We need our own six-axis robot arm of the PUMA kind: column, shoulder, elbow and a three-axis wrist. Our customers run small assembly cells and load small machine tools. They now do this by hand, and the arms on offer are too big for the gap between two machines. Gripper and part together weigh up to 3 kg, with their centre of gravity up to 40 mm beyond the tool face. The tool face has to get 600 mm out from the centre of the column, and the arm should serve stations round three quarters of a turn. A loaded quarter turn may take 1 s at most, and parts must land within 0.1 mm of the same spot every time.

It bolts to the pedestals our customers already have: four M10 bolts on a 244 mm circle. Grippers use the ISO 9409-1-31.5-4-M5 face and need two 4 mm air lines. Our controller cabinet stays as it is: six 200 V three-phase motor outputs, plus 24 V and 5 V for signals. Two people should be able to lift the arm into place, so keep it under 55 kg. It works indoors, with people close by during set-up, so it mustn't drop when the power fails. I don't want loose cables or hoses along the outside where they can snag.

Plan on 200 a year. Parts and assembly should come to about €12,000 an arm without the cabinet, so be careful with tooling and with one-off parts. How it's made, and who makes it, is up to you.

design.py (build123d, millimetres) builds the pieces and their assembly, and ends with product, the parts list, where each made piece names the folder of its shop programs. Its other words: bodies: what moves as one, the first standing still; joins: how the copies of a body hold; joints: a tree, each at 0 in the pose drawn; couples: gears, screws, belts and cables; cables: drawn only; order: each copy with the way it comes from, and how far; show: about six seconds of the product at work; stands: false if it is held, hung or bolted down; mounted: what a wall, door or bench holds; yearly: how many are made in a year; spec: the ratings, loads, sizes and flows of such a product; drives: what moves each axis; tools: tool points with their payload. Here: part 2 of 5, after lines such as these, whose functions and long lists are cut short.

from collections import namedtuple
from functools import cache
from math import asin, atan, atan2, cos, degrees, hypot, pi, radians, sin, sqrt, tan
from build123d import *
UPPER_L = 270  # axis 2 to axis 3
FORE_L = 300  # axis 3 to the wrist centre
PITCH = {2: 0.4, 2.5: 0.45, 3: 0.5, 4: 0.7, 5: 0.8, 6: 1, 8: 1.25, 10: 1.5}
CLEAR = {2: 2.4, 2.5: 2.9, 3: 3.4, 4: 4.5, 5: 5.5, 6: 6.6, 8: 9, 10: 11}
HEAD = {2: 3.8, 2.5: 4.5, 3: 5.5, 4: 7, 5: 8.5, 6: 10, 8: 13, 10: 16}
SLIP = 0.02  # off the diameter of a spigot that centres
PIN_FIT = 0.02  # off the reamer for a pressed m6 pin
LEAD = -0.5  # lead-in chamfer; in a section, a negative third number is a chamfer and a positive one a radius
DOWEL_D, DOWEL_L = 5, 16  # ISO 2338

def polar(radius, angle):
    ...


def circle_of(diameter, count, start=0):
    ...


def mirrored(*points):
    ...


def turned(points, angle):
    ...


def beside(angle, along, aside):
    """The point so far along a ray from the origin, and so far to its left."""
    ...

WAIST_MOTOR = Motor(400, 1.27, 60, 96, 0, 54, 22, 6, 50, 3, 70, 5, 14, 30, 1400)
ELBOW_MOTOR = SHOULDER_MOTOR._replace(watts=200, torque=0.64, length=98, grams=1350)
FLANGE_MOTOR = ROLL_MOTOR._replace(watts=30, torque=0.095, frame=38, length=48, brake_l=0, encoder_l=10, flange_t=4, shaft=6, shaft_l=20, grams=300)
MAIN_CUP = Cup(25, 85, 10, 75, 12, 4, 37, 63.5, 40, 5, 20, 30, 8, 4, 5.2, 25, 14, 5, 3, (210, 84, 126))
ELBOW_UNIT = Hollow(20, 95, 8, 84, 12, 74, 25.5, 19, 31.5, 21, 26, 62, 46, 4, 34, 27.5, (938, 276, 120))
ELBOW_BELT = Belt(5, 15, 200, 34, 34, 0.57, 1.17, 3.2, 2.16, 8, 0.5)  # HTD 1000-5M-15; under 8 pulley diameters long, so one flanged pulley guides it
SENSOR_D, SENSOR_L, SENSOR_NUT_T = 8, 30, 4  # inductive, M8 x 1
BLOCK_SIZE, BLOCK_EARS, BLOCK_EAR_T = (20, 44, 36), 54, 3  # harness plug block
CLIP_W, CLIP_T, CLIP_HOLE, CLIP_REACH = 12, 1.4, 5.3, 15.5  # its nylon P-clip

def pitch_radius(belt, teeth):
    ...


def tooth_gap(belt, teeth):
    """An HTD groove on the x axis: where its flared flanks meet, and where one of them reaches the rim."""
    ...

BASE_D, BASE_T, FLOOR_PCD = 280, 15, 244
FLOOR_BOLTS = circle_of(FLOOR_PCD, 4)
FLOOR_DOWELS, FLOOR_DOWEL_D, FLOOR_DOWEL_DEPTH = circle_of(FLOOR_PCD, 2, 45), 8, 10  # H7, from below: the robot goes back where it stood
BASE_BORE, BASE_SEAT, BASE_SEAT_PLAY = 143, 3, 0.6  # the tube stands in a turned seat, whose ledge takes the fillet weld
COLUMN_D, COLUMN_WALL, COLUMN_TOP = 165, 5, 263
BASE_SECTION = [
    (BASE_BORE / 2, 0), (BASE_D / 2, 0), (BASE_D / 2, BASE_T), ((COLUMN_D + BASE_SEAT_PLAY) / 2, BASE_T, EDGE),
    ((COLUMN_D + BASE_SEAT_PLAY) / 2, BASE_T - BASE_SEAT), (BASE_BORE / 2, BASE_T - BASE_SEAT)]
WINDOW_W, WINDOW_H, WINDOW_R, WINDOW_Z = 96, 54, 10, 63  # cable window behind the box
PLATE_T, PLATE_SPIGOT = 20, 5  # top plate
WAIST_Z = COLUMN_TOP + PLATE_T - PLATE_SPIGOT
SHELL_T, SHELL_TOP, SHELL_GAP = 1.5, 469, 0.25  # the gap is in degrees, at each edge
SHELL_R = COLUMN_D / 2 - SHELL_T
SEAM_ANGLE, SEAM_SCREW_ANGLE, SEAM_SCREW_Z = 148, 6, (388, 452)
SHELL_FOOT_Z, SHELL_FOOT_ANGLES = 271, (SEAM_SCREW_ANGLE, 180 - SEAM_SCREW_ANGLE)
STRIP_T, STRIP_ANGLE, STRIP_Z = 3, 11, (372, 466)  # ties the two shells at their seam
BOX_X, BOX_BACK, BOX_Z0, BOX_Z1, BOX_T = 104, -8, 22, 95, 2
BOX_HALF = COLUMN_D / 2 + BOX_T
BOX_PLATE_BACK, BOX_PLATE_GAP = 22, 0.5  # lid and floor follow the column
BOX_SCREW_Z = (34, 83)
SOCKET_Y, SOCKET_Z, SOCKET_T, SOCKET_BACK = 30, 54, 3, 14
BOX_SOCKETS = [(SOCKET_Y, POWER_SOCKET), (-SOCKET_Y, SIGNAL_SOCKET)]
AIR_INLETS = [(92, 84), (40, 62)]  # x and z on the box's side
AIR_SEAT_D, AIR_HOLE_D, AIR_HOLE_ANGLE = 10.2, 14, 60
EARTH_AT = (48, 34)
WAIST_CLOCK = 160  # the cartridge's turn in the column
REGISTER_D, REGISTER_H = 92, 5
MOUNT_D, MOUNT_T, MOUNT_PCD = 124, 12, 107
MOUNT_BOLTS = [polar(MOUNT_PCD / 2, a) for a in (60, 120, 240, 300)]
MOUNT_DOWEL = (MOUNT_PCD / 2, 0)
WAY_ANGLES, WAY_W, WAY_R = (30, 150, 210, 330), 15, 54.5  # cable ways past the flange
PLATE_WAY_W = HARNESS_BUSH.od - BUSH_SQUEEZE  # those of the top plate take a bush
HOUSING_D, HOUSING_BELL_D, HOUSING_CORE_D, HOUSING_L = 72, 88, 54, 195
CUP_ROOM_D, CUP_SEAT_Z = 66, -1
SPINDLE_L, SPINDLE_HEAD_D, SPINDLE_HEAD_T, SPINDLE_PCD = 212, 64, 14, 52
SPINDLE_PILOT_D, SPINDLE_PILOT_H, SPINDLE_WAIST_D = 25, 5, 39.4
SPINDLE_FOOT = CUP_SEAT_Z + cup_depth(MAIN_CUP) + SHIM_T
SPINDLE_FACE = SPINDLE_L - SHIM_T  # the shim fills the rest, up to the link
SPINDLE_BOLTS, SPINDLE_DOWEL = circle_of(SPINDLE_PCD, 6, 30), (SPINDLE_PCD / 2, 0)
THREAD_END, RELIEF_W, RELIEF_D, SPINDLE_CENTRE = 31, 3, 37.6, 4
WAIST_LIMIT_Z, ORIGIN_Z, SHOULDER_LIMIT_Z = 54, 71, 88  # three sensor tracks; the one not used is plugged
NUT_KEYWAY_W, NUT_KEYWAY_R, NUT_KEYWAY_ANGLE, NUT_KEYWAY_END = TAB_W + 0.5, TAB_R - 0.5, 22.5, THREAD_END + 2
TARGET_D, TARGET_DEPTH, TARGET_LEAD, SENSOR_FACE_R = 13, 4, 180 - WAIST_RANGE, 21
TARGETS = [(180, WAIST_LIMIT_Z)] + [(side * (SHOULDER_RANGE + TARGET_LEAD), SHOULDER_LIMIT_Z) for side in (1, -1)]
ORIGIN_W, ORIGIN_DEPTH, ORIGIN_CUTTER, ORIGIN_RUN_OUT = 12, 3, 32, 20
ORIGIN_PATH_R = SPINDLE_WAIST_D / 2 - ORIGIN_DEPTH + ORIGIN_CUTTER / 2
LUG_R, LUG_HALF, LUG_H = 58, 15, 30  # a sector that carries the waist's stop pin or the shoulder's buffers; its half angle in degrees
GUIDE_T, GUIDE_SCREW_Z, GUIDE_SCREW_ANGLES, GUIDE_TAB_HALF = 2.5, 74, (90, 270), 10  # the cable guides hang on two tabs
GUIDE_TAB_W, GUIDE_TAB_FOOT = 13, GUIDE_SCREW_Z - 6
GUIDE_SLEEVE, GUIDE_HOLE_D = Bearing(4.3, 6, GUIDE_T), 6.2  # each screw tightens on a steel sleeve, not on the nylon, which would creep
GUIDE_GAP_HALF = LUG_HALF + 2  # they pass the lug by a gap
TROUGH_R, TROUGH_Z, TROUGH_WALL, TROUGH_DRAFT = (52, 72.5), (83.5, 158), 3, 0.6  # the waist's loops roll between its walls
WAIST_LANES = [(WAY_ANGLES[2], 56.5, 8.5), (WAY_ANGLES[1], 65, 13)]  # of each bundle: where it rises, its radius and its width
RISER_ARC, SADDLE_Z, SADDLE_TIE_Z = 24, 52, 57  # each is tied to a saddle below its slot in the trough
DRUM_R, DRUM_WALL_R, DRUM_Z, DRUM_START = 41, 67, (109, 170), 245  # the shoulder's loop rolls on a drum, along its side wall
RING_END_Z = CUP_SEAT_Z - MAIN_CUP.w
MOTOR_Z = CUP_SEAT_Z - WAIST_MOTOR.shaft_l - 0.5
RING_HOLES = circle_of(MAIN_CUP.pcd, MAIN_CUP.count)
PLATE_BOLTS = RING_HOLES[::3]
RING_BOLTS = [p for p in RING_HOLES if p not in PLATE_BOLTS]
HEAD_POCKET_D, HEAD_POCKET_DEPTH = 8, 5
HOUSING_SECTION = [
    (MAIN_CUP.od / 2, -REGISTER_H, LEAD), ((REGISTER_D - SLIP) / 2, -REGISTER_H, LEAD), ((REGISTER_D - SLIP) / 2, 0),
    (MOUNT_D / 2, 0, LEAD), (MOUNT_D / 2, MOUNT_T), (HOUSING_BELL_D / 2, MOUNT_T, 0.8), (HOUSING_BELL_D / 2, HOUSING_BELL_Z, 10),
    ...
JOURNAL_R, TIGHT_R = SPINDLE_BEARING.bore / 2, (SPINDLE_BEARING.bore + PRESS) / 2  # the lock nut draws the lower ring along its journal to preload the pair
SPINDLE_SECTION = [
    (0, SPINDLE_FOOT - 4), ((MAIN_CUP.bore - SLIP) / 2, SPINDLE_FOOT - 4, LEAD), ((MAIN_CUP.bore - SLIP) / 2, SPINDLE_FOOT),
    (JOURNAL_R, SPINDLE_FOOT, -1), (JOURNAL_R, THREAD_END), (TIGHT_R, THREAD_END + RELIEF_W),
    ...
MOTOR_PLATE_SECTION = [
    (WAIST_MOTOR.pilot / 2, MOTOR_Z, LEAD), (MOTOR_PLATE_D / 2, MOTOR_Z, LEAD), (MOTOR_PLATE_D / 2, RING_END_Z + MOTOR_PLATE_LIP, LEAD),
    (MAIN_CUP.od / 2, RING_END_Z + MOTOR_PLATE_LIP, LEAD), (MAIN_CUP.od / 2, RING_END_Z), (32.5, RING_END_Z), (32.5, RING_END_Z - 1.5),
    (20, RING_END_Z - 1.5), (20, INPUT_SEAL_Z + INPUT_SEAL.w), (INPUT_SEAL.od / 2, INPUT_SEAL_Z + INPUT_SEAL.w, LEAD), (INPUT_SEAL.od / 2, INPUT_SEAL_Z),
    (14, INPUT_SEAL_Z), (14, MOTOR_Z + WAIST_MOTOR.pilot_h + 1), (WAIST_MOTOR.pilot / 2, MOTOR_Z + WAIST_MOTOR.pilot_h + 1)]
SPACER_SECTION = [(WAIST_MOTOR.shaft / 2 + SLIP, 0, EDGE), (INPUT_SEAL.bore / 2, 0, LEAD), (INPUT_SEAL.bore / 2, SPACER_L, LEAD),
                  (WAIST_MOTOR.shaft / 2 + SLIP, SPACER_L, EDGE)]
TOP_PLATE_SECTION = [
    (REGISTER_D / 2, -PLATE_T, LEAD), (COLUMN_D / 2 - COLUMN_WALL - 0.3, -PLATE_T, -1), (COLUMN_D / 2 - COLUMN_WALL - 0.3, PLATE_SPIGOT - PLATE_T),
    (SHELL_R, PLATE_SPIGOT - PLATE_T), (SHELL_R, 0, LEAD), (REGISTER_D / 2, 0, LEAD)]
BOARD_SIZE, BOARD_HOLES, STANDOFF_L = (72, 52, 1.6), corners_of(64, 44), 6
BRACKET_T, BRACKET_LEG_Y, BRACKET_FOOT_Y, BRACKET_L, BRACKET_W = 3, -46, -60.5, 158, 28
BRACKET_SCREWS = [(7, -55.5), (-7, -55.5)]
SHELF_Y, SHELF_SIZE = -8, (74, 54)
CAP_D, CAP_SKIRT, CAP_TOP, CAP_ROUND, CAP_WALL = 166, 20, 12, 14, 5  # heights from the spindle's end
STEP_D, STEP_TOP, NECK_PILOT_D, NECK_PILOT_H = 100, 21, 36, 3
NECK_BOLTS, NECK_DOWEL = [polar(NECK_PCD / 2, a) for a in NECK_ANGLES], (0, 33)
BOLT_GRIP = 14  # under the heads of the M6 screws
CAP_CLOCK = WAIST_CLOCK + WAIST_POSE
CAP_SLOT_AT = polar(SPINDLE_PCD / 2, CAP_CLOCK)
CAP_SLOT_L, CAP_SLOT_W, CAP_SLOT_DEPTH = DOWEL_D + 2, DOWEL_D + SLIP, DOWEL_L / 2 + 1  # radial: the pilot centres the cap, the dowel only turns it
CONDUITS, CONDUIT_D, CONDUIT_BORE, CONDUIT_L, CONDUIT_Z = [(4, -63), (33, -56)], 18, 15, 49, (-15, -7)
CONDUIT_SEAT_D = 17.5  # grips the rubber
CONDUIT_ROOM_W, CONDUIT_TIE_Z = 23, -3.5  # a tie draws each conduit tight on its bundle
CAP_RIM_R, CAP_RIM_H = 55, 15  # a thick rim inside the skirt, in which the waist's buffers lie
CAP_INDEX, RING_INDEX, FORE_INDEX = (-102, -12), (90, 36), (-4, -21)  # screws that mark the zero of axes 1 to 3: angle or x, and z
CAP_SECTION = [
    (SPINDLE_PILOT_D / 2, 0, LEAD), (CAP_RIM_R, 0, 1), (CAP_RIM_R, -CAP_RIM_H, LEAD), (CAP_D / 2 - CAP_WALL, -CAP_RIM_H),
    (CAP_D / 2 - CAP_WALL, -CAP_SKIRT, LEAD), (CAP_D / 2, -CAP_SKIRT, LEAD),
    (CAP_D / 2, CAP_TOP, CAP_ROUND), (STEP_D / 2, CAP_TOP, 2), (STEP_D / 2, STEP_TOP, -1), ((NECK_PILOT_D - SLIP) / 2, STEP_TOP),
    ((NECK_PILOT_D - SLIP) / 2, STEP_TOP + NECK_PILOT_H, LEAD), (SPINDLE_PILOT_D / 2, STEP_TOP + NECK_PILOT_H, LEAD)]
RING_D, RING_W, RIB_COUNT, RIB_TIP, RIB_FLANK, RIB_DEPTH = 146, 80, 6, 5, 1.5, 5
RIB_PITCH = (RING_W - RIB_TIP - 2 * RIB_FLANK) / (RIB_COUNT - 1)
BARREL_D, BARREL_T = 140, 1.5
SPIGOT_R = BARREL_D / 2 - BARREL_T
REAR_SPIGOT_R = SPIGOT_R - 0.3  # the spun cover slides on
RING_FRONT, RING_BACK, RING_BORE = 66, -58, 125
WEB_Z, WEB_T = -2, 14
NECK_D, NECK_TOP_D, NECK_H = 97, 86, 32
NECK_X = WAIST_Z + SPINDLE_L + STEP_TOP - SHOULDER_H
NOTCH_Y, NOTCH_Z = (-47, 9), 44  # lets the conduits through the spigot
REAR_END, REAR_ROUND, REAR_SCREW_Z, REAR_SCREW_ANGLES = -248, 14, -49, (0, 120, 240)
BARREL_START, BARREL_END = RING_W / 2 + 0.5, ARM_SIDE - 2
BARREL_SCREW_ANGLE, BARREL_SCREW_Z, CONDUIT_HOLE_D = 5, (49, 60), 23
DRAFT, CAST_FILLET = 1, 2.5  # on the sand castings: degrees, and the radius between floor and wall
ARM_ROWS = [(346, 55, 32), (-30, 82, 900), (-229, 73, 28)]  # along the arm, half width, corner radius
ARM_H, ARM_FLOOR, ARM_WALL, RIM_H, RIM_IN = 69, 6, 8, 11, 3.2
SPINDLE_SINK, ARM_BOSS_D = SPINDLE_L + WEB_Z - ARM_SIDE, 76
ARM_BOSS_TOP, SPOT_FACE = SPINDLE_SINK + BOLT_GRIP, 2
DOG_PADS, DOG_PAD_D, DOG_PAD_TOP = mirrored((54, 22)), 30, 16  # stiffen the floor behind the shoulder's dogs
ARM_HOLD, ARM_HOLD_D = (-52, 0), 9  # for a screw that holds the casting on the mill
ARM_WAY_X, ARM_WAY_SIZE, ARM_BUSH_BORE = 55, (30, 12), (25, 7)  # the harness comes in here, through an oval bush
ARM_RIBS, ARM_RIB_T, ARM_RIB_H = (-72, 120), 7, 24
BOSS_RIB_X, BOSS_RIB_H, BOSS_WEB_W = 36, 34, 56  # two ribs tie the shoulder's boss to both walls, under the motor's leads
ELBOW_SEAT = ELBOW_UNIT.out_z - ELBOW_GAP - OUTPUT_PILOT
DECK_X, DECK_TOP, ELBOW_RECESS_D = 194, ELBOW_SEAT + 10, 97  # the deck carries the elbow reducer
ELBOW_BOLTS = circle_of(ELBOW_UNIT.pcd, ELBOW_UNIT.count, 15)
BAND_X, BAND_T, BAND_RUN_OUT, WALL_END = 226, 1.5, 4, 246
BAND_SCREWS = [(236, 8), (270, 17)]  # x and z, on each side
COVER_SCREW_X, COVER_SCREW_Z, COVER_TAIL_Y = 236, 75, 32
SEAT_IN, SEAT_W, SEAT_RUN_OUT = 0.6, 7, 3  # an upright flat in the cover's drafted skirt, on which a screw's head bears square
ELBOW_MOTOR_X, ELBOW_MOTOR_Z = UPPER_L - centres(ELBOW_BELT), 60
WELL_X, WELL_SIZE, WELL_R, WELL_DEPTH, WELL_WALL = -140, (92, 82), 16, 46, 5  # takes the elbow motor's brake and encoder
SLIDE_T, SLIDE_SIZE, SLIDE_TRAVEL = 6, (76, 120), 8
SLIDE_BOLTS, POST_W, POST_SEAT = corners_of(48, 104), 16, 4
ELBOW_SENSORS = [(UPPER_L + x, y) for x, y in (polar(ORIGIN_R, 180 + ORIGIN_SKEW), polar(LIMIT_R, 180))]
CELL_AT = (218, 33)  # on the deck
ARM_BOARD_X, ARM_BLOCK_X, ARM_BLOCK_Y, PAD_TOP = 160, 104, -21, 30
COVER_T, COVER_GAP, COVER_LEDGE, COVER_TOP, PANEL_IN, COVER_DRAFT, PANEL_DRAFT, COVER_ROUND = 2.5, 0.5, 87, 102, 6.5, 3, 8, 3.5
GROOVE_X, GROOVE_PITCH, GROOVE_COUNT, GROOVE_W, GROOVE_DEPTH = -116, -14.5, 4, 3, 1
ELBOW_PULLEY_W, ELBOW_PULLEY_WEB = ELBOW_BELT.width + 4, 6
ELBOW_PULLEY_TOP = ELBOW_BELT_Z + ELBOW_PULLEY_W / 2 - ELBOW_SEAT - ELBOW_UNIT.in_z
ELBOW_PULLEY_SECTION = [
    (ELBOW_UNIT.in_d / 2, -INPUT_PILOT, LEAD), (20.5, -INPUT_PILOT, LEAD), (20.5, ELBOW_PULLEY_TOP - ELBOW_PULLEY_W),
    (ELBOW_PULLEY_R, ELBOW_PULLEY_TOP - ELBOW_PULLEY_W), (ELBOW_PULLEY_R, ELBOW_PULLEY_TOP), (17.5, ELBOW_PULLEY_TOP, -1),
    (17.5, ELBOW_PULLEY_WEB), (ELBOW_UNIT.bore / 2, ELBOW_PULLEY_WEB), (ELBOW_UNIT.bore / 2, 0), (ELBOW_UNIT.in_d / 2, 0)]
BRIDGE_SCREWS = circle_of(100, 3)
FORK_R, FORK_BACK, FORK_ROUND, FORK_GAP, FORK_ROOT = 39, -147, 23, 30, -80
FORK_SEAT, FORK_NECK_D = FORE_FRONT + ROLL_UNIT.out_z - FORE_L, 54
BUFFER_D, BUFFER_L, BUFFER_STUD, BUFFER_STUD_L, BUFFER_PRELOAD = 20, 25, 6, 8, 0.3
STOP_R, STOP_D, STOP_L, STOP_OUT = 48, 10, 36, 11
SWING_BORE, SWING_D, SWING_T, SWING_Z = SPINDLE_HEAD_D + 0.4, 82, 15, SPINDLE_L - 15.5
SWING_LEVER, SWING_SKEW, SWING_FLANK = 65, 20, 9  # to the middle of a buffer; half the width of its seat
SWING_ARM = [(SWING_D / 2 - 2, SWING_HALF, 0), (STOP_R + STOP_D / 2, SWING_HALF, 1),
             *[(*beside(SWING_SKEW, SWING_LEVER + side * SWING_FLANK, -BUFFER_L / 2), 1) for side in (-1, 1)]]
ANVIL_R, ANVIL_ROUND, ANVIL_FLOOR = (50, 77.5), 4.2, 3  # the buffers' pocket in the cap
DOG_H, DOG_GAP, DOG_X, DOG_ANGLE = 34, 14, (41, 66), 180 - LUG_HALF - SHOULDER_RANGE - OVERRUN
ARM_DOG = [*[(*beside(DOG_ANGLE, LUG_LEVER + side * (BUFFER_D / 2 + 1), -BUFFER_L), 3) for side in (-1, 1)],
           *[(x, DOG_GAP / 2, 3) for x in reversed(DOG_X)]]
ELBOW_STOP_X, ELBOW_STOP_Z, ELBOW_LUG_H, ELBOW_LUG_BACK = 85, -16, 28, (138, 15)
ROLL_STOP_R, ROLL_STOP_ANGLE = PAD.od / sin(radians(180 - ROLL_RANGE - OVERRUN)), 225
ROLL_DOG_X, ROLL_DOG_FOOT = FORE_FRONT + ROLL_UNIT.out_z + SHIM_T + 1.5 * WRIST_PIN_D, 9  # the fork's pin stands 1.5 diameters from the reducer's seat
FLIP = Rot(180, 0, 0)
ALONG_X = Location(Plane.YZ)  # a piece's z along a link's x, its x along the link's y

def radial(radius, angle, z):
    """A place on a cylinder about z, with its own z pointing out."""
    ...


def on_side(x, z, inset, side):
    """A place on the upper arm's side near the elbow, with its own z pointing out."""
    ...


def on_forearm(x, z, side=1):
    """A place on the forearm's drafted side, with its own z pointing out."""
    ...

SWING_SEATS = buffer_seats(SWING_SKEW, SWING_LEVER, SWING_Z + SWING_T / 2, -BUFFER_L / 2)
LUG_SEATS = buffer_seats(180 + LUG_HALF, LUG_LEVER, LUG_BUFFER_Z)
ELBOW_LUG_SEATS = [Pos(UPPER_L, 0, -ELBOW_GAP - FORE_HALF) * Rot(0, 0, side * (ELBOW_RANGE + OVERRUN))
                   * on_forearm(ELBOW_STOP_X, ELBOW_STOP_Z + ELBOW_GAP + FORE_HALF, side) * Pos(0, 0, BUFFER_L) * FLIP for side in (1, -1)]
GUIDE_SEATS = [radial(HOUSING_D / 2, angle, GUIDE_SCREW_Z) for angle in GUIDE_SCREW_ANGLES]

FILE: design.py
SADDLES = [Rot(0, 0, angle) * Pos(r, 0) for angle, r, _ in WAIST_LANES]
ROLL_DOG = ALONG_X * radial(FORK_NECK_D / 2, ROLL_STOP_ANGLE - 180, ROLL_DOG_X - FORE_L)  # on the fork
FORE_INDEX_SEAT = on_forearm(*FORE_INDEX) * Rot(-DRAFT, 0, 0)
CELL_SEAT = Pos(*CELL_AT, DECK_TOP) * Rot(0, 0, 90)  # x toward the clip's screw


def cover_places(inset):
    tail = [Pos(ARM_ROWS[-1][0] + inset, side * COVER_TAIL_Y, COVER_SCREW_Z) * Rot(0, 0, 180) * ALONG_X for side in (1, -1)]
    return [on_side(COVER_SCREW_X, COVER_SCREW_Z, inset, side) for side in (1, -1)] + tail


def band_places(inset):
    return [on_side(x, z, inset, side) for x, z in BAND_SCREWS for side in (1, -1)]


def shell_places(radius):
    """The screws of one column shell: along its foot, then up its two seams."""
    seams = [(a, z) for a in (SEAM_SCREW_ANGLE, 180 - SEAM_SCREW_ANGLE) for z in SEAM_SCREW_Z]
    return [radial(radius, a, z) for a, z in [(a, SHELL_FOOT_Z) for a in SHELL_FOOT_ANGLES] + seams]


def barrel_places(radius):
    return [radial(radius, side * (90 - BARREL_SCREW_ANGLE), z) for side in (1, -1) for z in BARREL_SCREW_Z]


def box_side(x, z, side=1, y=BOX_HALF):
    return Pos(x, side * y, z) * Rot(-90 * side, 0, 0)


# ---------------------------------------------------------------- features

UP = (Align.CENTER, Align.CENTER, Align.MIN)
DOWN = (Align.CENTER, Align.CENTER, Align.MAX)


def outline_edges(points):
    """The edges round a list of corners; a third number rounds a corner, or chamfers it if negative."""
    stops = []
    for before, (x, y, *size), after in zip(points[-1:] + points[:-1], points, points[1:] + points[:1]):
        corner = Vector(x, y)
        back, on = ((Vector(*p[:2]) - corner).normalized() for p in (before, after))
        size, half = size[0] if size else 0, radians(back.get_angle(on)) / 2
        cut = size / tan(half) if size > 0 else -size
        crown = corner + (back + on).normalized() * size * (1 / sin(half) - 1) if size > 0 else None
        stops.append((corner + back * cut, crown, corner + on * cut))
    edges = []
    for (start, crown, end), (following, _, _) in zip(stops, stops[1:] + stops[:1]):
        if crown is not None:
            edges.append(Edge.make_three_point_arc(start, crown, end))
        elif (end - start).length > 1e-6:
            edges.append(Edge.make_line(start, end))
        if (following - end).length > 1e-6:
            edges.append(Edge.make_line(end, following))
    return edges


class Profile(BaseSketchObject):
    """A face inside a list of corners."""

    def __init__(self, points, mode=Mode.ADD):
        face = Face(Wire(outline_edges(list(points))))
        super().__init__(face if face.normal_at().Z > 0 else -face, mode=mode)


class TappedHole(BasePartObject):
    """A blind thread at its major diameter, with two pitches of tap drill below it."""

    def __init__(self, size, depth):
        drill = Solid.make_cylinder((size - PITCH[size]) / 2, depth + 2 * PITCH[size], Plane.XY.reverse())
        super().__init__(Solid.make_cylinder(size / 2, depth, Plane.XY.reverse()).fuse(drill), mode=Mode.SUBTRACT)


class Bore(BasePartObject):
    """A plain hole downward from its place, with a lead-in; it may start a little above, on a curved face."""

    def __init__(self, diameter, depth, lead=0, above=0):
        r = diameter / 2
        mouth = [(r, -lead), (r + lead, 0)] if lead else [(r, above)]
        section = Face(Wire.make_polygon([(x, 0, z) for x, z in [(0, above), (0, -depth), (r, -depth), *mouth]]))
        super().__init__(Solid.revolve(section, 360, Axis.Z), mode=Mode.SUBTRACT)


class CentreHole(BasePartObject):
    """A 60 degree seat for the lathe's tailstock."""

    def __init__(self, depth):
        super().__init__(Solid.make_cone(depth * tan(radians(30)), 0, depth, Plane.XY.reverse()), mode=Mode.SUBTRACT)


def level(z, points, frame=Location()):
    """Places at height z of a frame."""
    return [frame * Pos(x, y, z) for x, y in points]


def under(z, points, frame=Location()):
    """The same, facing down."""
    return [at * FLIP for at in level(z, points, frame)]


def above(places, height):
    return [at * Pos(0, 0, height) for at in places]


def link_outline(rows, inset=0):
    """A link's corners from its rows, drawn in by inset all round."""
    (x0, y0, r0), (x1, y1, r1), (x2, y2, r2) = rows
    front, back = (y1 - y0) / (x0 - x1), (y1 - y2) / (x1 - x2)
    drop_front, drop_back = inset * hypot(1, front), inset * hypot(1, back)
    shift = (drop_back - drop_front) / (front + back)
    half = [(x0 - inset, y0 + inset * front - drop_front, max(r0 - inset, 3)),
            (x1 + shift, y1 - shift * front - drop_front, r1 - inset),
            (x2 + inset, y2 + inset * back - drop_back, r2 - inset)]
    return half + [(x, -y, r) for x, y, r in half[::-1]]


def oval(inset=0):
    """The outline of the fork's cheeks."""
    r, back = FORK_R - inset, FORK_BACK + inset
    return [(r, r, r), (back, r, FORK_ROUND - inset), (back, -r, FORK_ROUND - inset), (r, -r, r)]


def slab(x0, x1, y0, y1, r=0):
    return [(x0, y0, r), (x1, y0, r), (x1, y1, r), (x0, y1, r)]


def drafted(height):
    return height * tan(radians(DRAFT))


def motor_holes(motor):
    if motor == FLANGE_MOTOR:
        return circle_of(motor.pcd, 2)
    return circle_of(motor.pcd, 4 if motor.frame == 60 else 2, 45)


def revolved(section):
    with BuildPart() as part:
        with BuildSketch(Plane.XZ):
            Profile(section)
        revolve(axis=Axis.Z)
    return part.part


def sector(section, start, angle):
    """A section turned part of the way round z, as a solid."""
    with BuildPart() as part:
        with BuildSketch(Plane.XZ.rotated((0, 0, start))):
            Profile(section)
        revolve(axis=Axis.Z, revolution_arc=angle)
    return part.part


def symmetric(half):
    """An outline from the corners of its upper half."""
    return half + [(x, -y, *size) for x, y, *size in reversed(half) if abs(y) > 1e-6]


def toothed(belt, teeth):
    """The outline of an HTD pulley: round roots, flared flanks and rounded tips."""
    apex, (x, y) = tooth_gap(belt, teeth)
    sizes = (belt.tip_r, belt.groove_d / 2, belt.tip_r)
    return [(*corner, size) for k in range(teeth) for corner, size in zip(turned([(x, -y), apex, (x, y)], 360 * k / teeth), sizes)]


def grooves(belt, teeth):
    """What is cut from a pulley's rim, as a sketch."""
    with BuildSketch() as gaps:
        Circle(pitch_radius(belt, teeth) + 1)
        Profile(toothed(belt, teeth), mode=Mode.SUBTRACT)
    return gaps.sketch


# ---------------------------------------------------------------- column


def make_base_flange():
    with BuildPart() as flange:
        with BuildSketch(Plane.XZ):
            Profile(BASE_SECTION)
        revolve(axis=Axis.Z)
        with Locations(*level(BASE_T, FLOOR_BOLTS)):
            Bore(CLEAR[10], BASE_T)
        with Locations(*under(0, FLOOR_DOWELS)):
            Bore(FLOOR_DOWEL_D, FLOOR_DOWEL_DEPTH)
    return flange.part


def make_column_tube():
    with BuildPart() as tube:
        with BuildSketch(Plane.XY.offset(BASE_T - BASE_SEAT)):
            Circle(COLUMN_D / 2)
            Circle(COLUMN_D / 2 - COLUMN_WALL, mode=Mode.SUBTRACT)
        extrude(amount=COLUMN_TOP - BASE_T + BASE_SEAT)
        with BuildSketch(Plane.YZ):
            with Locations((0, WINDOW_Z)):
                RectangleRounded(WINDOW_W, WINDOW_H, WINDOW_R)
        extrude(amount=COLUMN_D, mode=Mode.SUBTRACT)
        with Locations(*[radial(COLUMN_D / 2, a, z) for a in (90, 270) for z in BOX_SCREW_Z]):
            Bore(4, COLUMN_WALL + 1)  # M4
        with Locations(radial(COLUMN_D / 2, AIR_HOLE_ANGLE, AIR_INLETS[1][1])):
            Bore(AIR_HOLE_D, COLUMN_WALL + 1)
    return tube.part


def cable_ways(width, side):
    """Four slots that open from the cable circle inward (-1) or outward (1), as a sketch."""
    with BuildSketch() as ways:
        with Locations(*[Rot(0, 0, a) * Pos(WAY_R + side * width / 2, 0) for a in WAY_ANGLES]):
            SlotCenterToCenter(width, width)
    return ways.sketch


def make_top_plate():
    with BuildPart() as plate:
        with BuildSketch(Plane.XZ):
            Profile(TOP_PLATE_SECTION)
        revolve(axis=Axis.Z)
        extrude(cable_ways(PLATE_WAY_W, -1), amount=-PLATE_T, mode=Mode.SUBTRACT)
        with Locations(*MOUNT_BOLTS):
            Bore(CLEAR[8], PLATE_T)
        with Locations(MOUNT_DOWEL):
            Bore(DOWEL_D - PIN_FIT, DOWEL_L / 2)
        with Locations(*BRACKET_SCREWS):
            Bore(4, PLATE_T)  # M4
        with Locations(*[radial(SHELL_R, SEAM_ANGLE - WAIST_CLOCK + half + a, SHELL_FOOT_Z - WAIST_Z) for half in (0, 180) for a in SHELL_FOOT_ANGLES]):
            TappedHole(3, 6)
    return plate.part


def make_column_shell():
    with BuildPart() as shell:
        with BuildSketch(Plane.XZ.rotated((0, 0, SHELL_GAP))):
            Profile(slab(SHELL_R, SHELL_R + SHELL_T, COLUMN_TOP + 0.5, SHELL_TOP))
        revolve(axis=Axis.Z, revolution_arc=180 - 2 * SHELL_GAP)
        with Locations(*shell_places(SHELL_R + SHELL_T)):
            Bore(CLEAR[3], 2 * SHELL_T)
    return shell.part


def make_seam_strip():
    with BuildPart() as strip:
        with BuildSketch(Plane.XZ.rotated((0, 0, -STRIP_ANGLE))):
            Profile(slab(SHELL_R - STRIP_T, SHELL_R, *STRIP_Z))
        revolve(axis=Axis.Z, revolution_arc=2 * STRIP_ANGLE)
        with Locations(*[radial(SHELL_R, side * SEAM_SCREW_ANGLE, z) for side in (1, -1) for z in SEAM_SCREW_Z]):
            Bore(3, 2 * STRIP_T)  # M3
    return strip.part


def make_connector_box():
    t, inner, bend = BOX_T, BOX_X - BOX_T, 2 * BOX_T
    with BuildPart() as box:
        with BuildSketch(Plane.XY.offset(BOX_Z0)):  # face and sides
            Profile([(BOX_BACK, BOX_HALF), (BOX_X, BOX_HALF, bend), (BOX_X, -BOX_HALF, bend), (BOX_BACK, -BOX_HALF),
                     (BOX_BACK, t - BOX_HALF), (inner, t - BOX_HALF, t), (inner, BOX_HALF - t, t), (BOX_BACK, BOX_HALF - t)])
        extrude(amount=BOX_Z1 - BOX_Z0)
        for y, socket in BOX_SOCKETS:
            with Locations(Pos(BOX_X, y, SOCKET_Z) * ALONG_X):
                Bore(socket.d + 0.5, t)
                with GridLocations(socket.holes, socket.holes, 2, 2):
                    Bore(CLEAR[3], t)
        with Locations(*[box_side(0, z, side) for z in BOX_SCREW_Z for side in (1, -1)]):
            Bore(CLEAR[4], t)
        with Locations(*[box_side(*at) for at in AIR_INLETS]):
            Bore(AIR_SEAT_D, t)
        with Locations(box_side(*EARTH_AT)):
            Bore(4, t)  # M4
    return box.part


def make_box_plate():
    """The lid and the floor of the connector box."""
    with BuildPart() as plate:
        with BuildSketch():
            Profile(symmetric([(BOX_PLATE_BACK, BOX_HALF - BOX_T), (BOX_X - BOX_T, BOX_HALF - BOX_T, BOX_T)]))
            Circle(COLUMN_D / 2 + BOX_PLATE_GAP, mode=Mode.SUBTRACT)
        extrude(amount=BOX_T)
    return plate.part


# ---------------------------------------------------------------- spindle cartridge


def housing_lug(top=HOUSING_L):
    root, foot = HOUSING_D / 2 - 3, HOUSING_L - LUG_H
    return sector([(root, top), (LUG_R, top), (LUG_R, foot, 3), (root, foot - 3)], 180 - LUG_HALF, 2 * LUG_HALF)


def make_spindle_housing():
    with BuildPart() as housing:
        with BuildSketch(Plane.XZ):
            Profile(HOUSING_SECTION)
        revolve(axis=Axis.Z)
        add(housing_lug())
        extrude(cable_ways(WAY_W, 1), amount=MOUNT_T, mode=Mode.SUBTRACT)
        with Locations(*level(MOUNT_T, MOUNT_BOLTS)):
            Bore(8, MOUNT_T)  # M8
        with Locations((*MOUNT_DOWEL, MOUNT_T)):
            Bore(DOWEL_D + SLIP, MOUNT_T)
        with Locations(*under(CUP_SEAT_Z, RING_HOLES)):
            TappedHole(MAIN_CUP.screw, 12)
        with Locations((-STOP_R, 0, HOUSING_L)):
            Bore(STOP_D + SLIP, STOP_L - STOP_OUT)  # no press fit, which would split the iron
        with Locations(*LUG_SEATS):
            Bore(BUFFER_STUD, BUFFER_STUD_L + 2)  # M6
        with Locations(*GUIDE_SEATS):
            Bore(4, (HOUSING_D - HOUSING_CORE_D) / 2 + 1)  # M4
        with Locations(*[radial(HOUSING_D / 2, 0, z) for z in (WAIST_LIMIT_Z, ORIGIN_Z, SHOULDER_LIMIT_Z)]):
            Bore(SENSOR_D, HOUSING_D / 2 - SENSOR_FACE_R, above=1)  # M8 x 1
    return housing.part


def origin_path():
    """Where the middle of the disc cutter runs."""
    return Edge.make_three_point_arc(*[polar(ORIGIN_PATH_R, angle) for angle in (ORIGIN_RUN_OUT, 90, 180 - ORIGIN_RUN_OUT)])


def nut_keyway():
    """The outline of the groove for the tab washer's tongue."""
    return [(*beside(NUT_KEYWAY_ANGLE, x, y), r) for x, y, r in slab(NUT_KEYWAY_R, JOURNAL_R + 5, -NUT_KEYWAY_W / 2, NUT_KEYWAY_W / 2, 2.1)]


def make_spindle():
    with BuildPart() as spindle:
        with BuildSketch(Plane.XZ):
            Profile(SPINDLE_SECTION)
            Profile(slab(RELIEF_D / 2, JOURNAL_R + 1, THREAD_END, THREAD_END + RELIEF_W), mode=Mode.SUBTRACT)  # run-out of the M40 x 1.5
        revolve(axis=Axis.Z)
        with Locations(*under(SPINDLE_FOOT, circle_of(MAIN_CUP.boss_pcd, MAIN_CUP.boss_count))):
            TappedHole(MAIN_CUP.boss_screw, 9.5)
        with Locations(*under(SPINDLE_SECTION[0][1], [(0, 0)])):
            CentreHole(SPINDLE_CENTRE)
        with Locations(*level(SPINDLE_FACE, SPINDLE_BOLTS)):
            Bore(6, SPINDLE_HEAD_T)  # M6
        with Locations((*SPINDLE_DOWEL, SPINDLE_L)):
            Bore(DOWEL_D - PIN_FIT, DOWEL_L / 2)
        with Locations(*[radial(SPINDLE_WAIST_D / 2, a, z) for a, z in TARGETS]):
            Bore(TARGET_D, TARGET_DEPTH)
        with BuildSketch(Plane.XY.offset(ORIGIN_Z)):
            SlotArc(origin_path(), ORIGIN_CUTTER)
        extrude(amount=ORIGIN_W / 2, both=True, mode=Mode.SUBTRACT)
        with BuildSketch(Plane.XY.offset(SPINDLE_FOOT)):
            Profile(nut_keyway())
        extrude(amount=NUT_KEYWAY_END - SPINDLE_FOOT, mode=Mode.SUBTRACT)
    return spindle.part


def make_swing_stop():
    with BuildPart() as stop:
        with BuildSketch(Plane.XY.offset(SWING_Z)):
            Circle(SWING_D / 2)
            Profile(symmetric(SWING_ARM))
            Circle(SWING_BORE / 2, mode=Mode.SUBTRACT)
        extrude(amount=SWING_T)
        with Locations(*SWING_SEATS):
            TappedHole(BUFFER_STUD, BUFFER_STUD_L + 1.5)
    return stop.part


def make_waist_guide(drilled=True):
    """Moulded: the walls are drafted up from the floor, tabs and saddles down."""
    (inner, outer), (floor, top), t, bore = TROUGH_R, TROUGH_Z, GUIDE_T, HOUSING_D / 2
    lean = tan(radians(TROUGH_DRAFT))
    rise, gap = (top - floor) * lean, [(0, 0), *[polar(2 * outer, 180 + side * GUIDE_GAP_HALF) for side in (-1, 1)]]
    inner_wall, outer_wall = ([(r, floor), (r + TROUGH_WALL, floor), (r + TROUGH_WALL - rise, top, 0.6), (r + rise, top, 0.6)]
                              for r in (inner - TROUGH_WALL, outer))
    with BuildPart() as guide:
        with BuildSketch(Plane.XZ):
            Profile(inner_wall)
        revolve(axis=Axis.Z)
        with BuildSketch(Plane.XY.offset(floor)):  # the gap for the lug
            Profile(gap)
        extrude(amount=top - floor + 1, taper=-TROUGH_DRAFT, mode=Mode.SUBTRACT)
        with BuildSketch(Plane.XZ):
            Profile(outer_wall)
        revolve(axis=Axis.Z)
        with BuildSketch(Plane.XY.offset(floor)):  # floor
            Circle(outer + TROUGH_WALL)
            Circle(bore + 1, mode=Mode.SUBTRACT)
            for angle, r, width in WAIST_LANES:
                SlotArc(Edge.make_three_point_arc(*[polar(r, angle + k * RISER_ARC / 2) for k in range(3)]), width, mode=Mode.SUBTRACT)
        extrude(amount=-t)
        add(sector(slab(bore, LUG_R + 1, floor - t, floor), 180 - GUIDE_GAP_HALF, 2 * GUIDE_GAP_HALF), mode=Mode.SUBTRACT)
        with BuildSketch(Plane.XY.offset(floor - t)):  # tabs
            Circle(bore + t + (floor - t - GUIDE_SCREW_Z) * lean)
            Circle(bore, mode=Mode.SUBTRACT)
            Rectangle(GUIDE_TAB_W, 2 * outer, mode=Mode.INTERSECT)
        extrude(amount=GUIDE_TAB_FOOT - floor + t, taper=TROUGH_DRAFT)
        for saddle in SADDLES:
            with BuildSketch(Plane.XY.offset(floor - t)):
                with Locations(saddle):
                    Circle(CONDUIT_D / 2 + (floor - t - SADDLE_TIE_Z) * lean)
                    Circle(CONDUIT_BORE / 2 - (floor - t - SADDLE_Z) * lean, mode=Mode.SUBTRACT)
                    Rectangle(2 * CONDUIT_D, CONDUIT_D, align=(Align.CENTER, Align.MIN), mode=Mode.SUBTRACT)
            extrude(amount=SADDLE_Z - floor + t, taper=TROUGH_DRAFT)
        if drilled:
            with Locations(*above(GUIDE_SEATS, t + 0.5)):
                Bore(GUIDE_HOLE_D, 2 * t)
    return guide.part


def make_shoulder_guide():
    (wall, end), t, r = DRUM_Z, GUIDE_T, HOUSING_D / 2
    with BuildPart() as guide:
        with BuildSketch(Plane.XZ.rotated((0, 0, DRUM_START))):
            Profile([(DRUM_R - t, wall - t), (DRUM_WALL_R, wall - t, 1), (DRUM_WALL_R, wall, 1), (DRUM_R, wall), (DRUM_R, end, 1), (DRUM_R - t, end)])
        revolve(axis=Axis.Z, revolution_arc=(180 - GUIDE_GAP_HALF - DRUM_START) % 360)
        tab = [(r, GUIDE_TAB_FOOT), (r + t, GUIDE_TAB_FOOT), (r + t, wall - t), (DRUM_R, wall - t), (DRUM_R, wall), (r, wall, -1)]
        add([sector(tab, angle - GUIDE_TAB_HALF, 2 * GUIDE_TAB_HALF) for angle in GUIDE_SCREW_ANGLES])
        add(sector(slab(r + 1, DRUM_R - 1, end - 2 * t, end - t), DRUM_START, (180 - GUIDE_GAP_HALF - DRUM_START) % 360))  # steadies the drum
        with Locations(*above(GUIDE_SEATS, t)):
            Bore(GUIDE_HOLE_D, 2 * t)
    return guide.part


def boss_ring(cup, bore, thickness):
    """A flat ring with the outline and the holes of a flexspline's boss."""
    with BuildPart() as ring:
        with BuildSketch():
            Circle(cup.boss / 2)
            Circle(bore / 2, mode=Mode.SUBTRACT)
            with PolarLocations(cup.boss_pcd / 2, cup.boss_count):
                Circle(CLEAR[cup.boss_screw] / 2, mode=Mode.SUBTRACT)
        extrude(amount=thickness)
    return ring.part


def make_clamp_ring(cup=MAIN_CUP):
    return boss_ring(cup, cup.bore - 2, cup.clamp_t)

def make_motor_plate():
    with BuildPart() as plate:
        with BuildSketch(Plane.XZ):
            Profile(MOTOR_PLATE_SECTION)
        revolve(axis=Axis.Z)
        with Locations(*level(RING_END_Z, PLATE_BOLTS)):
            Bore(CLEAR[MAIN_CUP.screw], RING_END_Z - MOTOR_Z)
        with Locations(*level(RING_END_Z, RING_BOLTS)):
            Bore(HEAD_POCKET_D, HEAD_POCKET_DEPTH)
        with Locations(*under(MOTOR_Z, motor_holes(WAIST_MOTOR))):
            TappedHole(WAIST_MOTOR.screw, 11.5)
    return plate.part


def make_input_spacer():
    return revolved(SPACER_SECTION)


def make_board_bracket():
    t, leg, bottom = BRACKET_T, BRACKET_LEG_Y, -BRACKET_L
    with BuildPart() as bracket:
        with BuildSketch(Plane.YZ):
            Profile([(BRACKET_FOOT_Y, 0), (leg, 0, 2 * t), (leg, bottom + t, t), (SHELF_Y, bottom + t), (SHELF_Y, bottom),
                     (leg - t, bottom, 2 * t), (leg - t, -t, t), (BRACKET_FOOT_Y, -t)])
        extrude(amount=BRACKET_W / 2, both=True)
        with BuildSketch(Plane.XY.offset(bottom)):
            with Locations((0, SHELF_Y)):
                RectangleRounded(*SHELF_SIZE, 4)
        extrude(amount=t)
        with Locations(*BRACKET_SCREWS):
            Bore(CLEAR[4], t)
        with Locations(*level(bottom + t, BOARD_HOLES, Pos(0, SHELF_Y))):
            Bore(3, t)  # M3
    return bracket.part


def junction_board():
    """The three boards share their outline and their holes."""
    with BuildPart() as board:
        with BuildSketch():
            Rectangle(*BOARD_SIZE[:2])
            with Locations(*BOARD_HOLES):
                Circle(1.6, mode=Mode.SUBTRACT)
        extrude(amount=BOARD_SIZE[2])
    return board.part


def make_waist_board():
    return junction_board()


def make_shoulder_board():
    return junction_board()


def make_elbow_board():
    return junction_board()


# ---------------------------------------------------------------- shoulder


def anvil_pocket():
    """The outline of the buffers' pocket; they are screwed to the swing stop and press on its two ends."""
    inner, outer = ANVIL_R
    half = [(outer / cos(radians(SWING_SKEW)), 0, outer),
            *[(*beside(SWING_SKEW, lever, BUFFER_L / 2 - BUFFER_PRELOAD), ANVIL_ROUND) for lever in (outer, inner)]]
    return [(*beside(CAP_CLOCK, x, y), r) for x, y, r in symmetric(half)]


CONDUIT_LINE = Vector(CONDUITS[1]) - Vector(CONDUITS[0])
CONDUIT_MIDDLE, CONDUIT_ANGLE = Vector(CONDUITS[0]) + CONDUIT_LINE / 2, degrees(atan2(CONDUIT_LINE.Y, CONDUIT_LINE.X))


def make_cap():
    with BuildPart() as cap:
        with BuildSketch(Plane.XZ):
            Profile(CAP_SECTION)
        revolve(axis=Axis.Z)
        with Locations(*level(STEP_TOP, turned(SPINDLE_BOLTS, CAP_CLOCK)), *under(0, NECK_BOLTS)):
            Bore(CLEAR[6], STEP_TOP)
            Bore(HEAD[6] + 1, STEP_TOP - BOLT_GRIP)
        with BuildSketch():
            with Locations(CAP_SLOT_AT):
                SlotOverall(CAP_SLOT_L, CAP_SLOT_W, rotation=CAP_CLOCK)
        extrude(amount=CAP_SLOT_DEPTH, mode=Mode.SUBTRACT)
        with Locations((*NECK_DOWEL, STEP_TOP)):
            Bore(DOWEL_D - PIN_FIT, DOWEL_L / 2)
        with BuildSketch(Plane.XY.offset(ANVIL_FLOOR)):
            Profile(anvil_pocket())
        extrude(amount=-ANVIL_FLOOR - CAP_RIM_H, mode=Mode.SUBTRACT)
        with BuildSketch():
            with Locations(CONDUIT_MIDDLE):
                SlotCenterToCenter(CONDUIT_LINE.length, CONDUIT_ROOM_W, rotation=CONDUIT_ANGLE)
        extrude(amount=-CAP_RIM_H, mode=Mode.SUBTRACT)
        with Locations(radial(CAP_D / 2, *CAP_INDEX)):
            TappedHole(3, 6)
        with Locations(*under(0, CONDUITS)):
            Bore(CONDUIT_SEAT_D, CAP_TOP)
    return cap.part


def ring_section():
    """The ribbed ring with its two spigots, and the web between its two bores."""
    tip, root = RING_D / 2, RING_D / 2 - RIB_DEPTH
    points = [(REGISTER_D / 2, WEB_Z, LEAD), (REGISTER_D / 2, WEB_Z - WEB_T), (RING_BORE / 2, WEB_Z - WEB_T), (RING_BORE / 2, RING_BACK),
              (REAR_SPIGOT_R, RING_BACK, LEAD)]
    for k in range(RIB_COUNT):
        z = (k - (RIB_COUNT - 1) / 2) * RIB_PITCH
        low = (root, z - RIB_TIP / 2 - RIB_FLANK, 2) if k else (REAR_SPIGOT_R, -RING_W / 2)
        high = (root, z + RIB_TIP / 2 + RIB_FLANK, 2) if k < RIB_COUNT - 1 else (SPIGOT_R, RING_W / 2)
        points += [low, (tip, z - RIB_TIP / 2, 2), (tip, z + RIB_TIP / 2, 2), high]
    return points + [(SPIGOT_R, RING_FRONT, LEAD), (RING_BORE / 2, RING_FRONT), (RING_BORE / 2, WEB_Z)]


def ring_neck(stock=0):
    """The neck under the ring: a cone with two drafted flats."""
    flat, reach = RING_W / 2 - 0.6, NECK_D / 2 + 1
    with BuildPart() as neck:
        with BuildSketch(Plane.XY):
            Profile([(NECK_X - stock, 0), (NECK_X - stock, NECK_D / 2 + stock * (NECK_D - NECK_TOP_D) / 2 / NECK_H), (NECK_X + NECK_H, NECK_TOP_D / 2),
                     (NECK_X + NECK_H, 0)])
        revolve(axis=Axis.X)
        with BuildSketch(Plane.YZ):
            edge = flat - 1.5 * drafted(reach)
            Profile([(0, flat), (reach, edge), (reach, -edge), (0, -flat), (-reach, -edge), (-reach, edge)])
        extrude(amount=-RING_D, mode=Mode.INTERSECT)
    return neck.part


NECK_FACE = Location(Plane((NECK_X, 0, 0), x_dir=(0, -1, 0), z_dir=(-1, 0, 0)))  # looks down, its x along the cap's


def make_shoulder_housing():
    with BuildPart() as housing:
        add(ring_neck())
        Cylinder(RING_BORE / 2, RING_W, mode=Mode.SUBTRACT)
        with BuildSketch(Plane.XZ):
            Profile(ring_section())
        revolve(axis=Axis.Z)
        with Locations((0, 0, WEB_Z)):
            with Locations(*MOUNT_BOLTS):
                Bore(CLEAR[8], WEB_T)
            with Locations(*BRACKET_SCREWS):
                Bore(4, WEB_T)  # M4
            with Locations(MOUNT_DOWEL):
                Bore(DOWEL_D - PIN_FIT, WEB_T)
        extrude(Pos(0, 0, WEB_Z) * cable_ways(WAY_W, -1), amount=-WEB_T, mode=Mode.SUBTRACT)
        with BuildSketch(Plane.XY.offset(NOTCH_Z)):
            Profile(slab(-RING_D / 2, -RING_D / 5, *NOTCH_Y))
        extrude(amount=RING_FRONT, mode=Mode.SUBTRACT)
        with Locations(NECK_FACE):
            Bore(NECK_PILOT_D, NECK_PILOT_H + 1, lead=0.5)
            with Locations(*NECK_BOLTS):
                TappedHole(6, 12.5)
            with Locations((NECK_DOWEL[0], -NECK_DOWEL[1])):
                Bore(DOWEL_D + SLIP, DOWEL_L / 2 + 1)
        with Locations(*[Rot(0, 0, half) * at for half in (0, 180) for at in barrel_places(SPIGOT_R)],
                       *[radial(SPIGOT_R, a, REAR_SCREW_Z) for a in REAR_SCREW_ANGLES]):
            Bore(3, SPIGOT_R - RING_BORE / 2 + 1)  # M3
        with Locations(radial(RING_D / 2, *RING_INDEX)):
            TappedHole(3, 6)
    return housing.part


def make_rear_cover():
    outer, mouth = BARREL_D / 2, -BARREL_START
    with BuildPart() as cover:
        with BuildSketch(Plane.XZ):
            Profile([(0, REAR_END), (outer, REAR_END, REAR_ROUND), (outer, mouth), (SPIGOT_R, mouth),
                     (SPIGOT_R, REAR_END + BARREL_T, REAR_ROUND - BARREL_T), (0, REAR_END + BARREL_T)])
        revolve(axis=Axis.Z)
        with Locations(*[radial(outer, a, REAR_SCREW_Z) for a in REAR_SCREW_ANGLES]):
            Bore(CLEAR[3], 2 * BARREL_T)
    return cover.part


def make_upper_shell():
    with BuildPart() as shell:
        with BuildSketch(Plane.XZ.rotated((0, 0, SHELL_GAP - 90))):
            Profile(slab(SPIGOT_R, BARREL_D / 2, BARREL_START, BARREL_END))
        revolve(axis=Axis.Z, revolution_arc=180 - 2 * SHELL_GAP)
        with Locations(*barrel_places(BARREL_D / 2)):
            Bore(CLEAR[3], 2 * BARREL_T)
    return shell.part


CONDUIT_HOLES = [(degrees(asin(x / (SPIGOT_R + BARREL_T / 2))), -y) for x, y in CONDUITS]  # angle and z on the lower shell


def make_lower_shell():
    with BuildPart() as shell:
        add(make_upper_shell())
        for angle, z in CONDUIT_HOLES:  # slots, open toward the ring: the shell slides on over conduits and harness
            with BuildSketch(Plane(radial(BARREL_D / 2, angle, z - CONDUIT_HOLE_D))):
                SlotCenterToCenter(2 * CONDUIT_HOLE_D, CONDUIT_HOLE_D, rotation=90)
            extrude(amount=-3 * BARREL_T, mode=Mode.SUBTRACT)
    return shell.part


# ---------------------------------------------------------------- upper arm

BAND_ENDS = [tuple(on_side(BAND_X, 0, RIM_IN + BAND_T - BAND_RUN_OUT, side).position)[:2] for side in (1, -1)]
ARM_POSTS = [(ELBOW_MOTOR_X + x, y) for x, y in SLIDE_BOLTS]
ARM_BOARD_HOLES = [(ARM_BOARD_X + y, x) for x, y in BOARD_HOLES]
ARM_BLOCK_HOLES = [(x, ARM_BLOCK_Y + y) for x, y in mirrored((ARM_BLOCK_X, BLOCK_EARS / 2))]


def arm_room(stock=0):
    """The hollow of the upper arm, less its deck, boss, ribs and posts; stock stands on their machined tops."""
    top, wide, nose = ARM_H + RIM_H + stock + 1, ARM_ROWS[1][1], ARM_ROWS[0][0] + 1
    with BuildPart() as room:
        with BuildSketch(Plane.XY.offset(top)):
            Profile(link_outline(ARM_ROWS, ARM_WALL - drafted(top - ARM_H)))
        extrude(amount=ARM_FLOOR - top, taper=DRAFT)
        fillet(room.edges().group_by(Axis.Z)[0], CAST_FILLET)
        with BuildSketch(Plane.XY.offset(ARM_FLOOR)):
            Profile(slab(DECK_X, 2 * UPPER_L, -wide, wide))
        extrude(amount=DECK_TOP - ARM_FLOOR, taper=2 * DRAFT, mode=Mode.SUBTRACT)
        with BuildSketch(Plane.XY.offset(ARM_FLOOR)):
            Circle(ARM_BOSS_D / 2)
            Rectangle(2 * BOSS_RIB_X, BOSS_WEB_W)
        extrude(amount=ARM_BOSS_TOP + SPOT_FACE - ARM_FLOOR, taper=2 * DRAFT, mode=Mode.SUBTRACT)
        with BuildSketch(Plane.XY.offset(ARM_FLOOR)):
            with Locations((BOSS_RIB_X, 0), (-BOSS_RIB_X, 0)):
                Rectangle(ARM_RIB_T, 2 * wide)
        extrude(amount=BOSS_RIB_H - ARM_FLOOR, taper=2 * DRAFT, mode=Mode.SUBTRACT)
        with BuildSketch(Plane.XY.offset(ARM_FLOOR)):
            with Locations(*DOG_PADS):
                Circle(DOG_PAD_D / 2)
                Rectangle(DOG_PADS[0][0] - BOSS_RIB_X, DOG_PAD_D, align=(Align.MAX, Align.CENTER))
        extrude(amount=DOG_PAD_TOP - ARM_FLOOR, taper=2 * DRAFT, mode=Mode.SUBTRACT)
        with BuildSketch(Plane.XY.offset(ARM_FLOOR)):
            with Locations(*[(x, 0) for x in ARM_RIBS]):
                Rectangle(ARM_RIB_T, 2 * wide)
        extrude(amount=ARM_RIB_H - ARM_FLOOR, taper=2 * DRAFT, mode=Mode.SUBTRACT)
        with BuildSketch(Plane.XY.offset(ARM_FLOOR)):
            with Locations(*ARM_BOARD_HOLES, *ARM_BLOCK_HOLES):
                Circle(6)
        extrude(amount=PAD_TOP + stock - ARM_FLOOR, taper=2 * DRAFT, mode=Mode.SUBTRACT)
        with BuildSketch(Plane.XY.offset(ARM_FLOOR)):
            with Locations(*[(x, y * (1 + (wide - abs(y)) / 2 / abs(y))) for x, y in ARM_POSTS]):
                SlotCenterToCenter(wide - abs(ARM_POSTS[0][1]), POST_W, rotation=90)
        extrude(amount=ELBOW_MOTOR_Z - POST_SEAT - ARM_FLOOR, taper=1.5 * DRAFT, mode=Mode.SUBTRACT)
        with BuildSketch(Plane.XY.offset(ELBOW_MOTOR_Z - POST_SEAT)):
            with Locations(*ARM_POSTS):
                Circle(POST_W / 2 - 2)
        extrude(amount=POST_SEAT + stock, taper=2 * DRAFT, mode=Mode.SUBTRACT)
        with BuildSketch(Plane.XY.offset(ARM_FLOOR)):
            with Locations((WELL_X, 0)):
                RectangleRounded(WELL_SIZE[0] - 2 * WELL_WALL, WELL_SIZE[1] - 2 * WELL_WALL, WELL_R - WELL_WALL)
        extrude(amount=WELL_WALL - WELL_DEPTH - ARM_FLOOR, taper=1.5 * DRAFT)
        with BuildSketch(Plane.XZ):  # no wall stands round the elbow
            Profile([(WALL_END, DECK_TOP), (nose, DECK_TOP), (nose, top), (WALL_END - 2 * drafted(top - DECK_TOP), top)])
        extrude(amount=wide, both=True)
    return room.part


def arm_outside(stock=0):
    """The upper arm as one solid, with a well for the motor and the shoulder's two dogs; it is drafted from the cover's seam."""
    top = ARM_H + RIM_H + stock
    with BuildPart() as arm:
        with BuildSketch(Plane.XY.offset(ARM_H)):
            Profile(link_outline(ARM_ROWS))
        extrude(amount=-ARM_H, taper=DRAFT)
        fillet(arm.edges().group_by(Axis.Z)[0], 3)
        with BuildSketch(Plane.XY.offset(ARM_H)):
            Profile(link_outline(ARM_ROWS))
        extrude(amount=top - ARM_H, taper=2 * DRAFT)
        with BuildSketch():
            with Locations((WELL_X, 0)):
                RectangleRounded(*WELL_SIZE, WELL_R)
        extrude(amount=-WELL_DEPTH, taper=1.5 * DRAFT)
        fillet(arm.edges().group_by(Axis.Z)[0], WELL_WALL)
        for side in (1, -1):
            with BuildSketch():
                Profile([(x, side * y, r) for x, y, r in ARM_DOG])
            extrude(amount=-DOG_H, taper=1.2 * DRAFT)
    return arm.part


def elbow_lug():
    """The outline of the lug that carries the elbow's buffers."""
    ends = sorted(((ELBOW_LUG_SEATS[0] * Pos(side * (BUFFER_D / 2 + 2), 0)).position for side in (1, -1)), key=lambda end: end.Y)
    return symmetric([*[(end.X, end.Y, 2) for end in ends], (*ELBOW_LUG_BACK, 4)])


def make_upper_arm():
    wide = ARM_ROWS[1][1] + 1
    with BuildPart() as arm:
        add(arm_outside())
        add(arm_room(), mode=Mode.SUBTRACT)
        with BuildSketch(Plane.XY.offset(ARM_H)):  # rebate for the cover
            Profile(link_outline(ARM_ROWS, -1))
            Profile(link_outline(ARM_ROWS, RIM_IN), mode=Mode.SUBTRACT)
        extrude(amount=RIM_H, mode=Mode.SUBTRACT)
        with BuildSketch():  # rebate for the elbow band
            Profile(slab(BAND_X, 2 * UPPER_L, -wide, wide))
            Profile(link_outline(ARM_ROWS, RIM_IN + BAND_T), mode=Mode.SUBTRACT)
            with Locations(*BAND_ENDS):  # the cutter's run-out
                Circle(BAND_RUN_OUT)
        extrude(amount=ARM_H + RIM_H, mode=Mode.SUBTRACT)
        with Locations(FLIP):
            Bore(SPINDLE_HEAD_D + 2, SPINDLE_SINK)
        with Locations(*under(SPINDLE_SINK, [(0, 0)])):
            Bore(SPINDLE_PILOT_D, BOLT_GRIP, lead=0.5)
        with Locations((0, 0, ARM_BOSS_TOP + SPOT_FACE)):
            Bore(SPINDLE_HEAD_D, SPOT_FACE)
        with Locations(*level(ARM_BOSS_TOP, SPINDLE_BOLTS)):
            Bore(CLEAR[6], BOLT_GRIP)
        with Locations((*SPINDLE_DOWEL, ARM_BOSS_TOP)):
            Bore(DOWEL_D + SLIP, BOLT_GRIP)
        with Locations(*under(0, [ARM_HOLD])):
            Bore(ARM_HOLD_D, ARM_FLOOR)
        with BuildSketch():
            Profile(elbow_lug())
        extrude(amount=-ELBOW_LUG_H)
        with Locations(*ELBOW_LUG_SEATS):
            TappedHole(BUFFER_STUD, BUFFER_STUD_L + 1.5)
        with BuildSketch():
            with Locations((ARM_WAY_X, 0)):
                SlotOverall(*ARM_WAY_SIZE)
        extrude(amount=ARM_FLOOR, mode=Mode.SUBTRACT)
        with Locations(*under(0, [(UPPER_L, 0)])):
            Bore(ELBOW_RECESS_D, ELBOW_SEAT)
        with Locations(*under(ELBOW_SEAT, [(UPPER_L, 0)])):
            Bore(ELBOW_UNIT.body, DECK_TOP - ELBOW_SEAT, lead=0.5)
            with Locations(*ELBOW_BOLTS):
                Bore(3, DECK_TOP - ELBOW_SEAT)  # M3
        with Locations(*level(DECK_TOP, ELBOW_SENSORS)):
            Bore(SENSOR_D, DECK_TOP)  # M8 x 1
        with Locations(*level(DECK_TOP, BRIDGE_SCREWS, Pos(UPPER_L, 0))):
            TappedHole(4, 7.5)
        with Locations(CELL_SEAT * Pos(CLIP_REACH, 0)):
            TappedHole(5, 9)
        with Locations(*level(ELBOW_MOTOR_Z, ARM_POSTS)):
            TappedHole(5, 11)
        with Locations(*level(PAD_TOP, ARM_BOARD_HOLES + ARM_BLOCK_HOLES)):
            TappedHole(3, 8)
        with Locations(*band_places(RIM_IN + BAND_T)):
            TappedHole(3, 5.5)
        with Locations(*cover_places(RIM_IN)):
            Bore(3, ARM_WALL)  # M3
    return arm.part


def make_elbow_band():
    wide = ARM_ROWS[1][1]
    with BuildPart() as band:
        with BuildSketch():
            Profile(link_outline(ARM_ROWS, RIM_IN))
            Profile(link_outline(ARM_ROWS, RIM_IN + BAND_T), mode=Mode.SUBTRACT)
            Profile(slab(BAND_X, 2 * UPPER_L, -wide, wide), mode=Mode.INTERSECT)
        extrude(amount=ARM_H + RIM_H)
        with Locations(*band_places(RIM_IN), *cover_places(RIM_IN)[:2]):
            Bore(CLEAR[3], 2 * BAND_T)
    return band.part


def cover_body(wall=0):
    """The arm cover as one solid; with a wall, the room inside it."""
    foot = ARM_H + COVER_GAP
    with BuildPart() as body:
        with BuildSketch(Plane.XY.offset(foot)):
            Profile(link_outline(ARM_ROWS, wall))
        extrude(amount=COVER_LEDGE - wall - foot, taper=COVER_DRAFT)
        fillet(body.edges().group_by(Axis.Z)[-1], COVER_ROUND + 0.5 - wall)
        with BuildSketch(Plane.XY.offset(COVER_LEDGE - wall)):
            Profile(link_outline(ARM_ROWS, PANEL_IN + wall))
        extrude(amount=COVER_TOP - COVER_LEDGE, taper=PANEL_DRAFT)
        fillet(body.edges().group_by(Axis.Z)[-1], COVER_ROUND + 1.5 - wall)
    return body.part


GROOVES = [GROOVE_X + k * GROOVE_PITCH for k in range(GROOVE_COUNT)]


def make_arm_cover():
    with BuildPart() as cover:
        add(cover_body())
        add(cover_body(COVER_T), mode=Mode.SUBTRACT)
        with Locations(*[(x, 0, COVER_TOP) for x in GROOVES]):
            Box(GROOVE_W, 2 * ARM_ROWS[1][1], GROOVE_DEPTH, align=DOWN, mode=Mode.SUBTRACT)
        for at in cover_places(SEAT_IN - SEAT_RUN_OUT):
            with BuildSketch(Plane(at * Pos(0, -SEAT_W / 2) * Rot(-90, 0, 0))):
                SlotCenterToCenter(SEAT_W, 2 * SEAT_RUN_OUT)
            extrude(amount=COVER_LEDGE - COVER_SCREW_Z, mode=Mode.SUBTRACT)
        with Locations(*cover_places(SEAT_IN)):
            Bore(CLEAR[3], 2 * COVER_T)
    return cover.part


def make_motor_slide():
    with BuildPart() as slide:
        with BuildSketch():
            RectangleRounded(*SLIDE_SIZE, 6)
            Circle(ELBOW_MOTOR.pilot / 2 + 0.15, mode=Mode.SUBTRACT)
            with Locations(*SLIDE_BOLTS):
                SlotCenterToCenter(SLIDE_TRAVEL, CLEAR[5], mode=Mode.SUBTRACT)
            with Locations(*motor_holes(ELBOW_MOTOR)):
                Circle(ELBOW_MOTOR.screw / 2, mode=Mode.SUBTRACT)  # M5
        extrude(amount=SLIDE_T)
    return slide.part


def make_elbow_pulley():
    with BuildPart() as pulley:
        with BuildSketch(Plane.XZ):
            Profile(ELBOW_PULLEY_SECTION)
        revolve(axis=Axis.Z)
        extrude(Pos(0, 0, ELBOW_PULLEY_TOP) * grooves(ELBOW_BELT, ELBOW_BELT.large), amount=-ELBOW_PULLEY_W, mode=Mode.SUBTRACT)
        with Locations(*level(ELBOW_PULLEY_WEB, circle_of(ELBOW_UNIT.in_pcd, 6))):
            Bore(CLEAR[3], ELBOW_PULLEY_WEB)
    return pulley.part
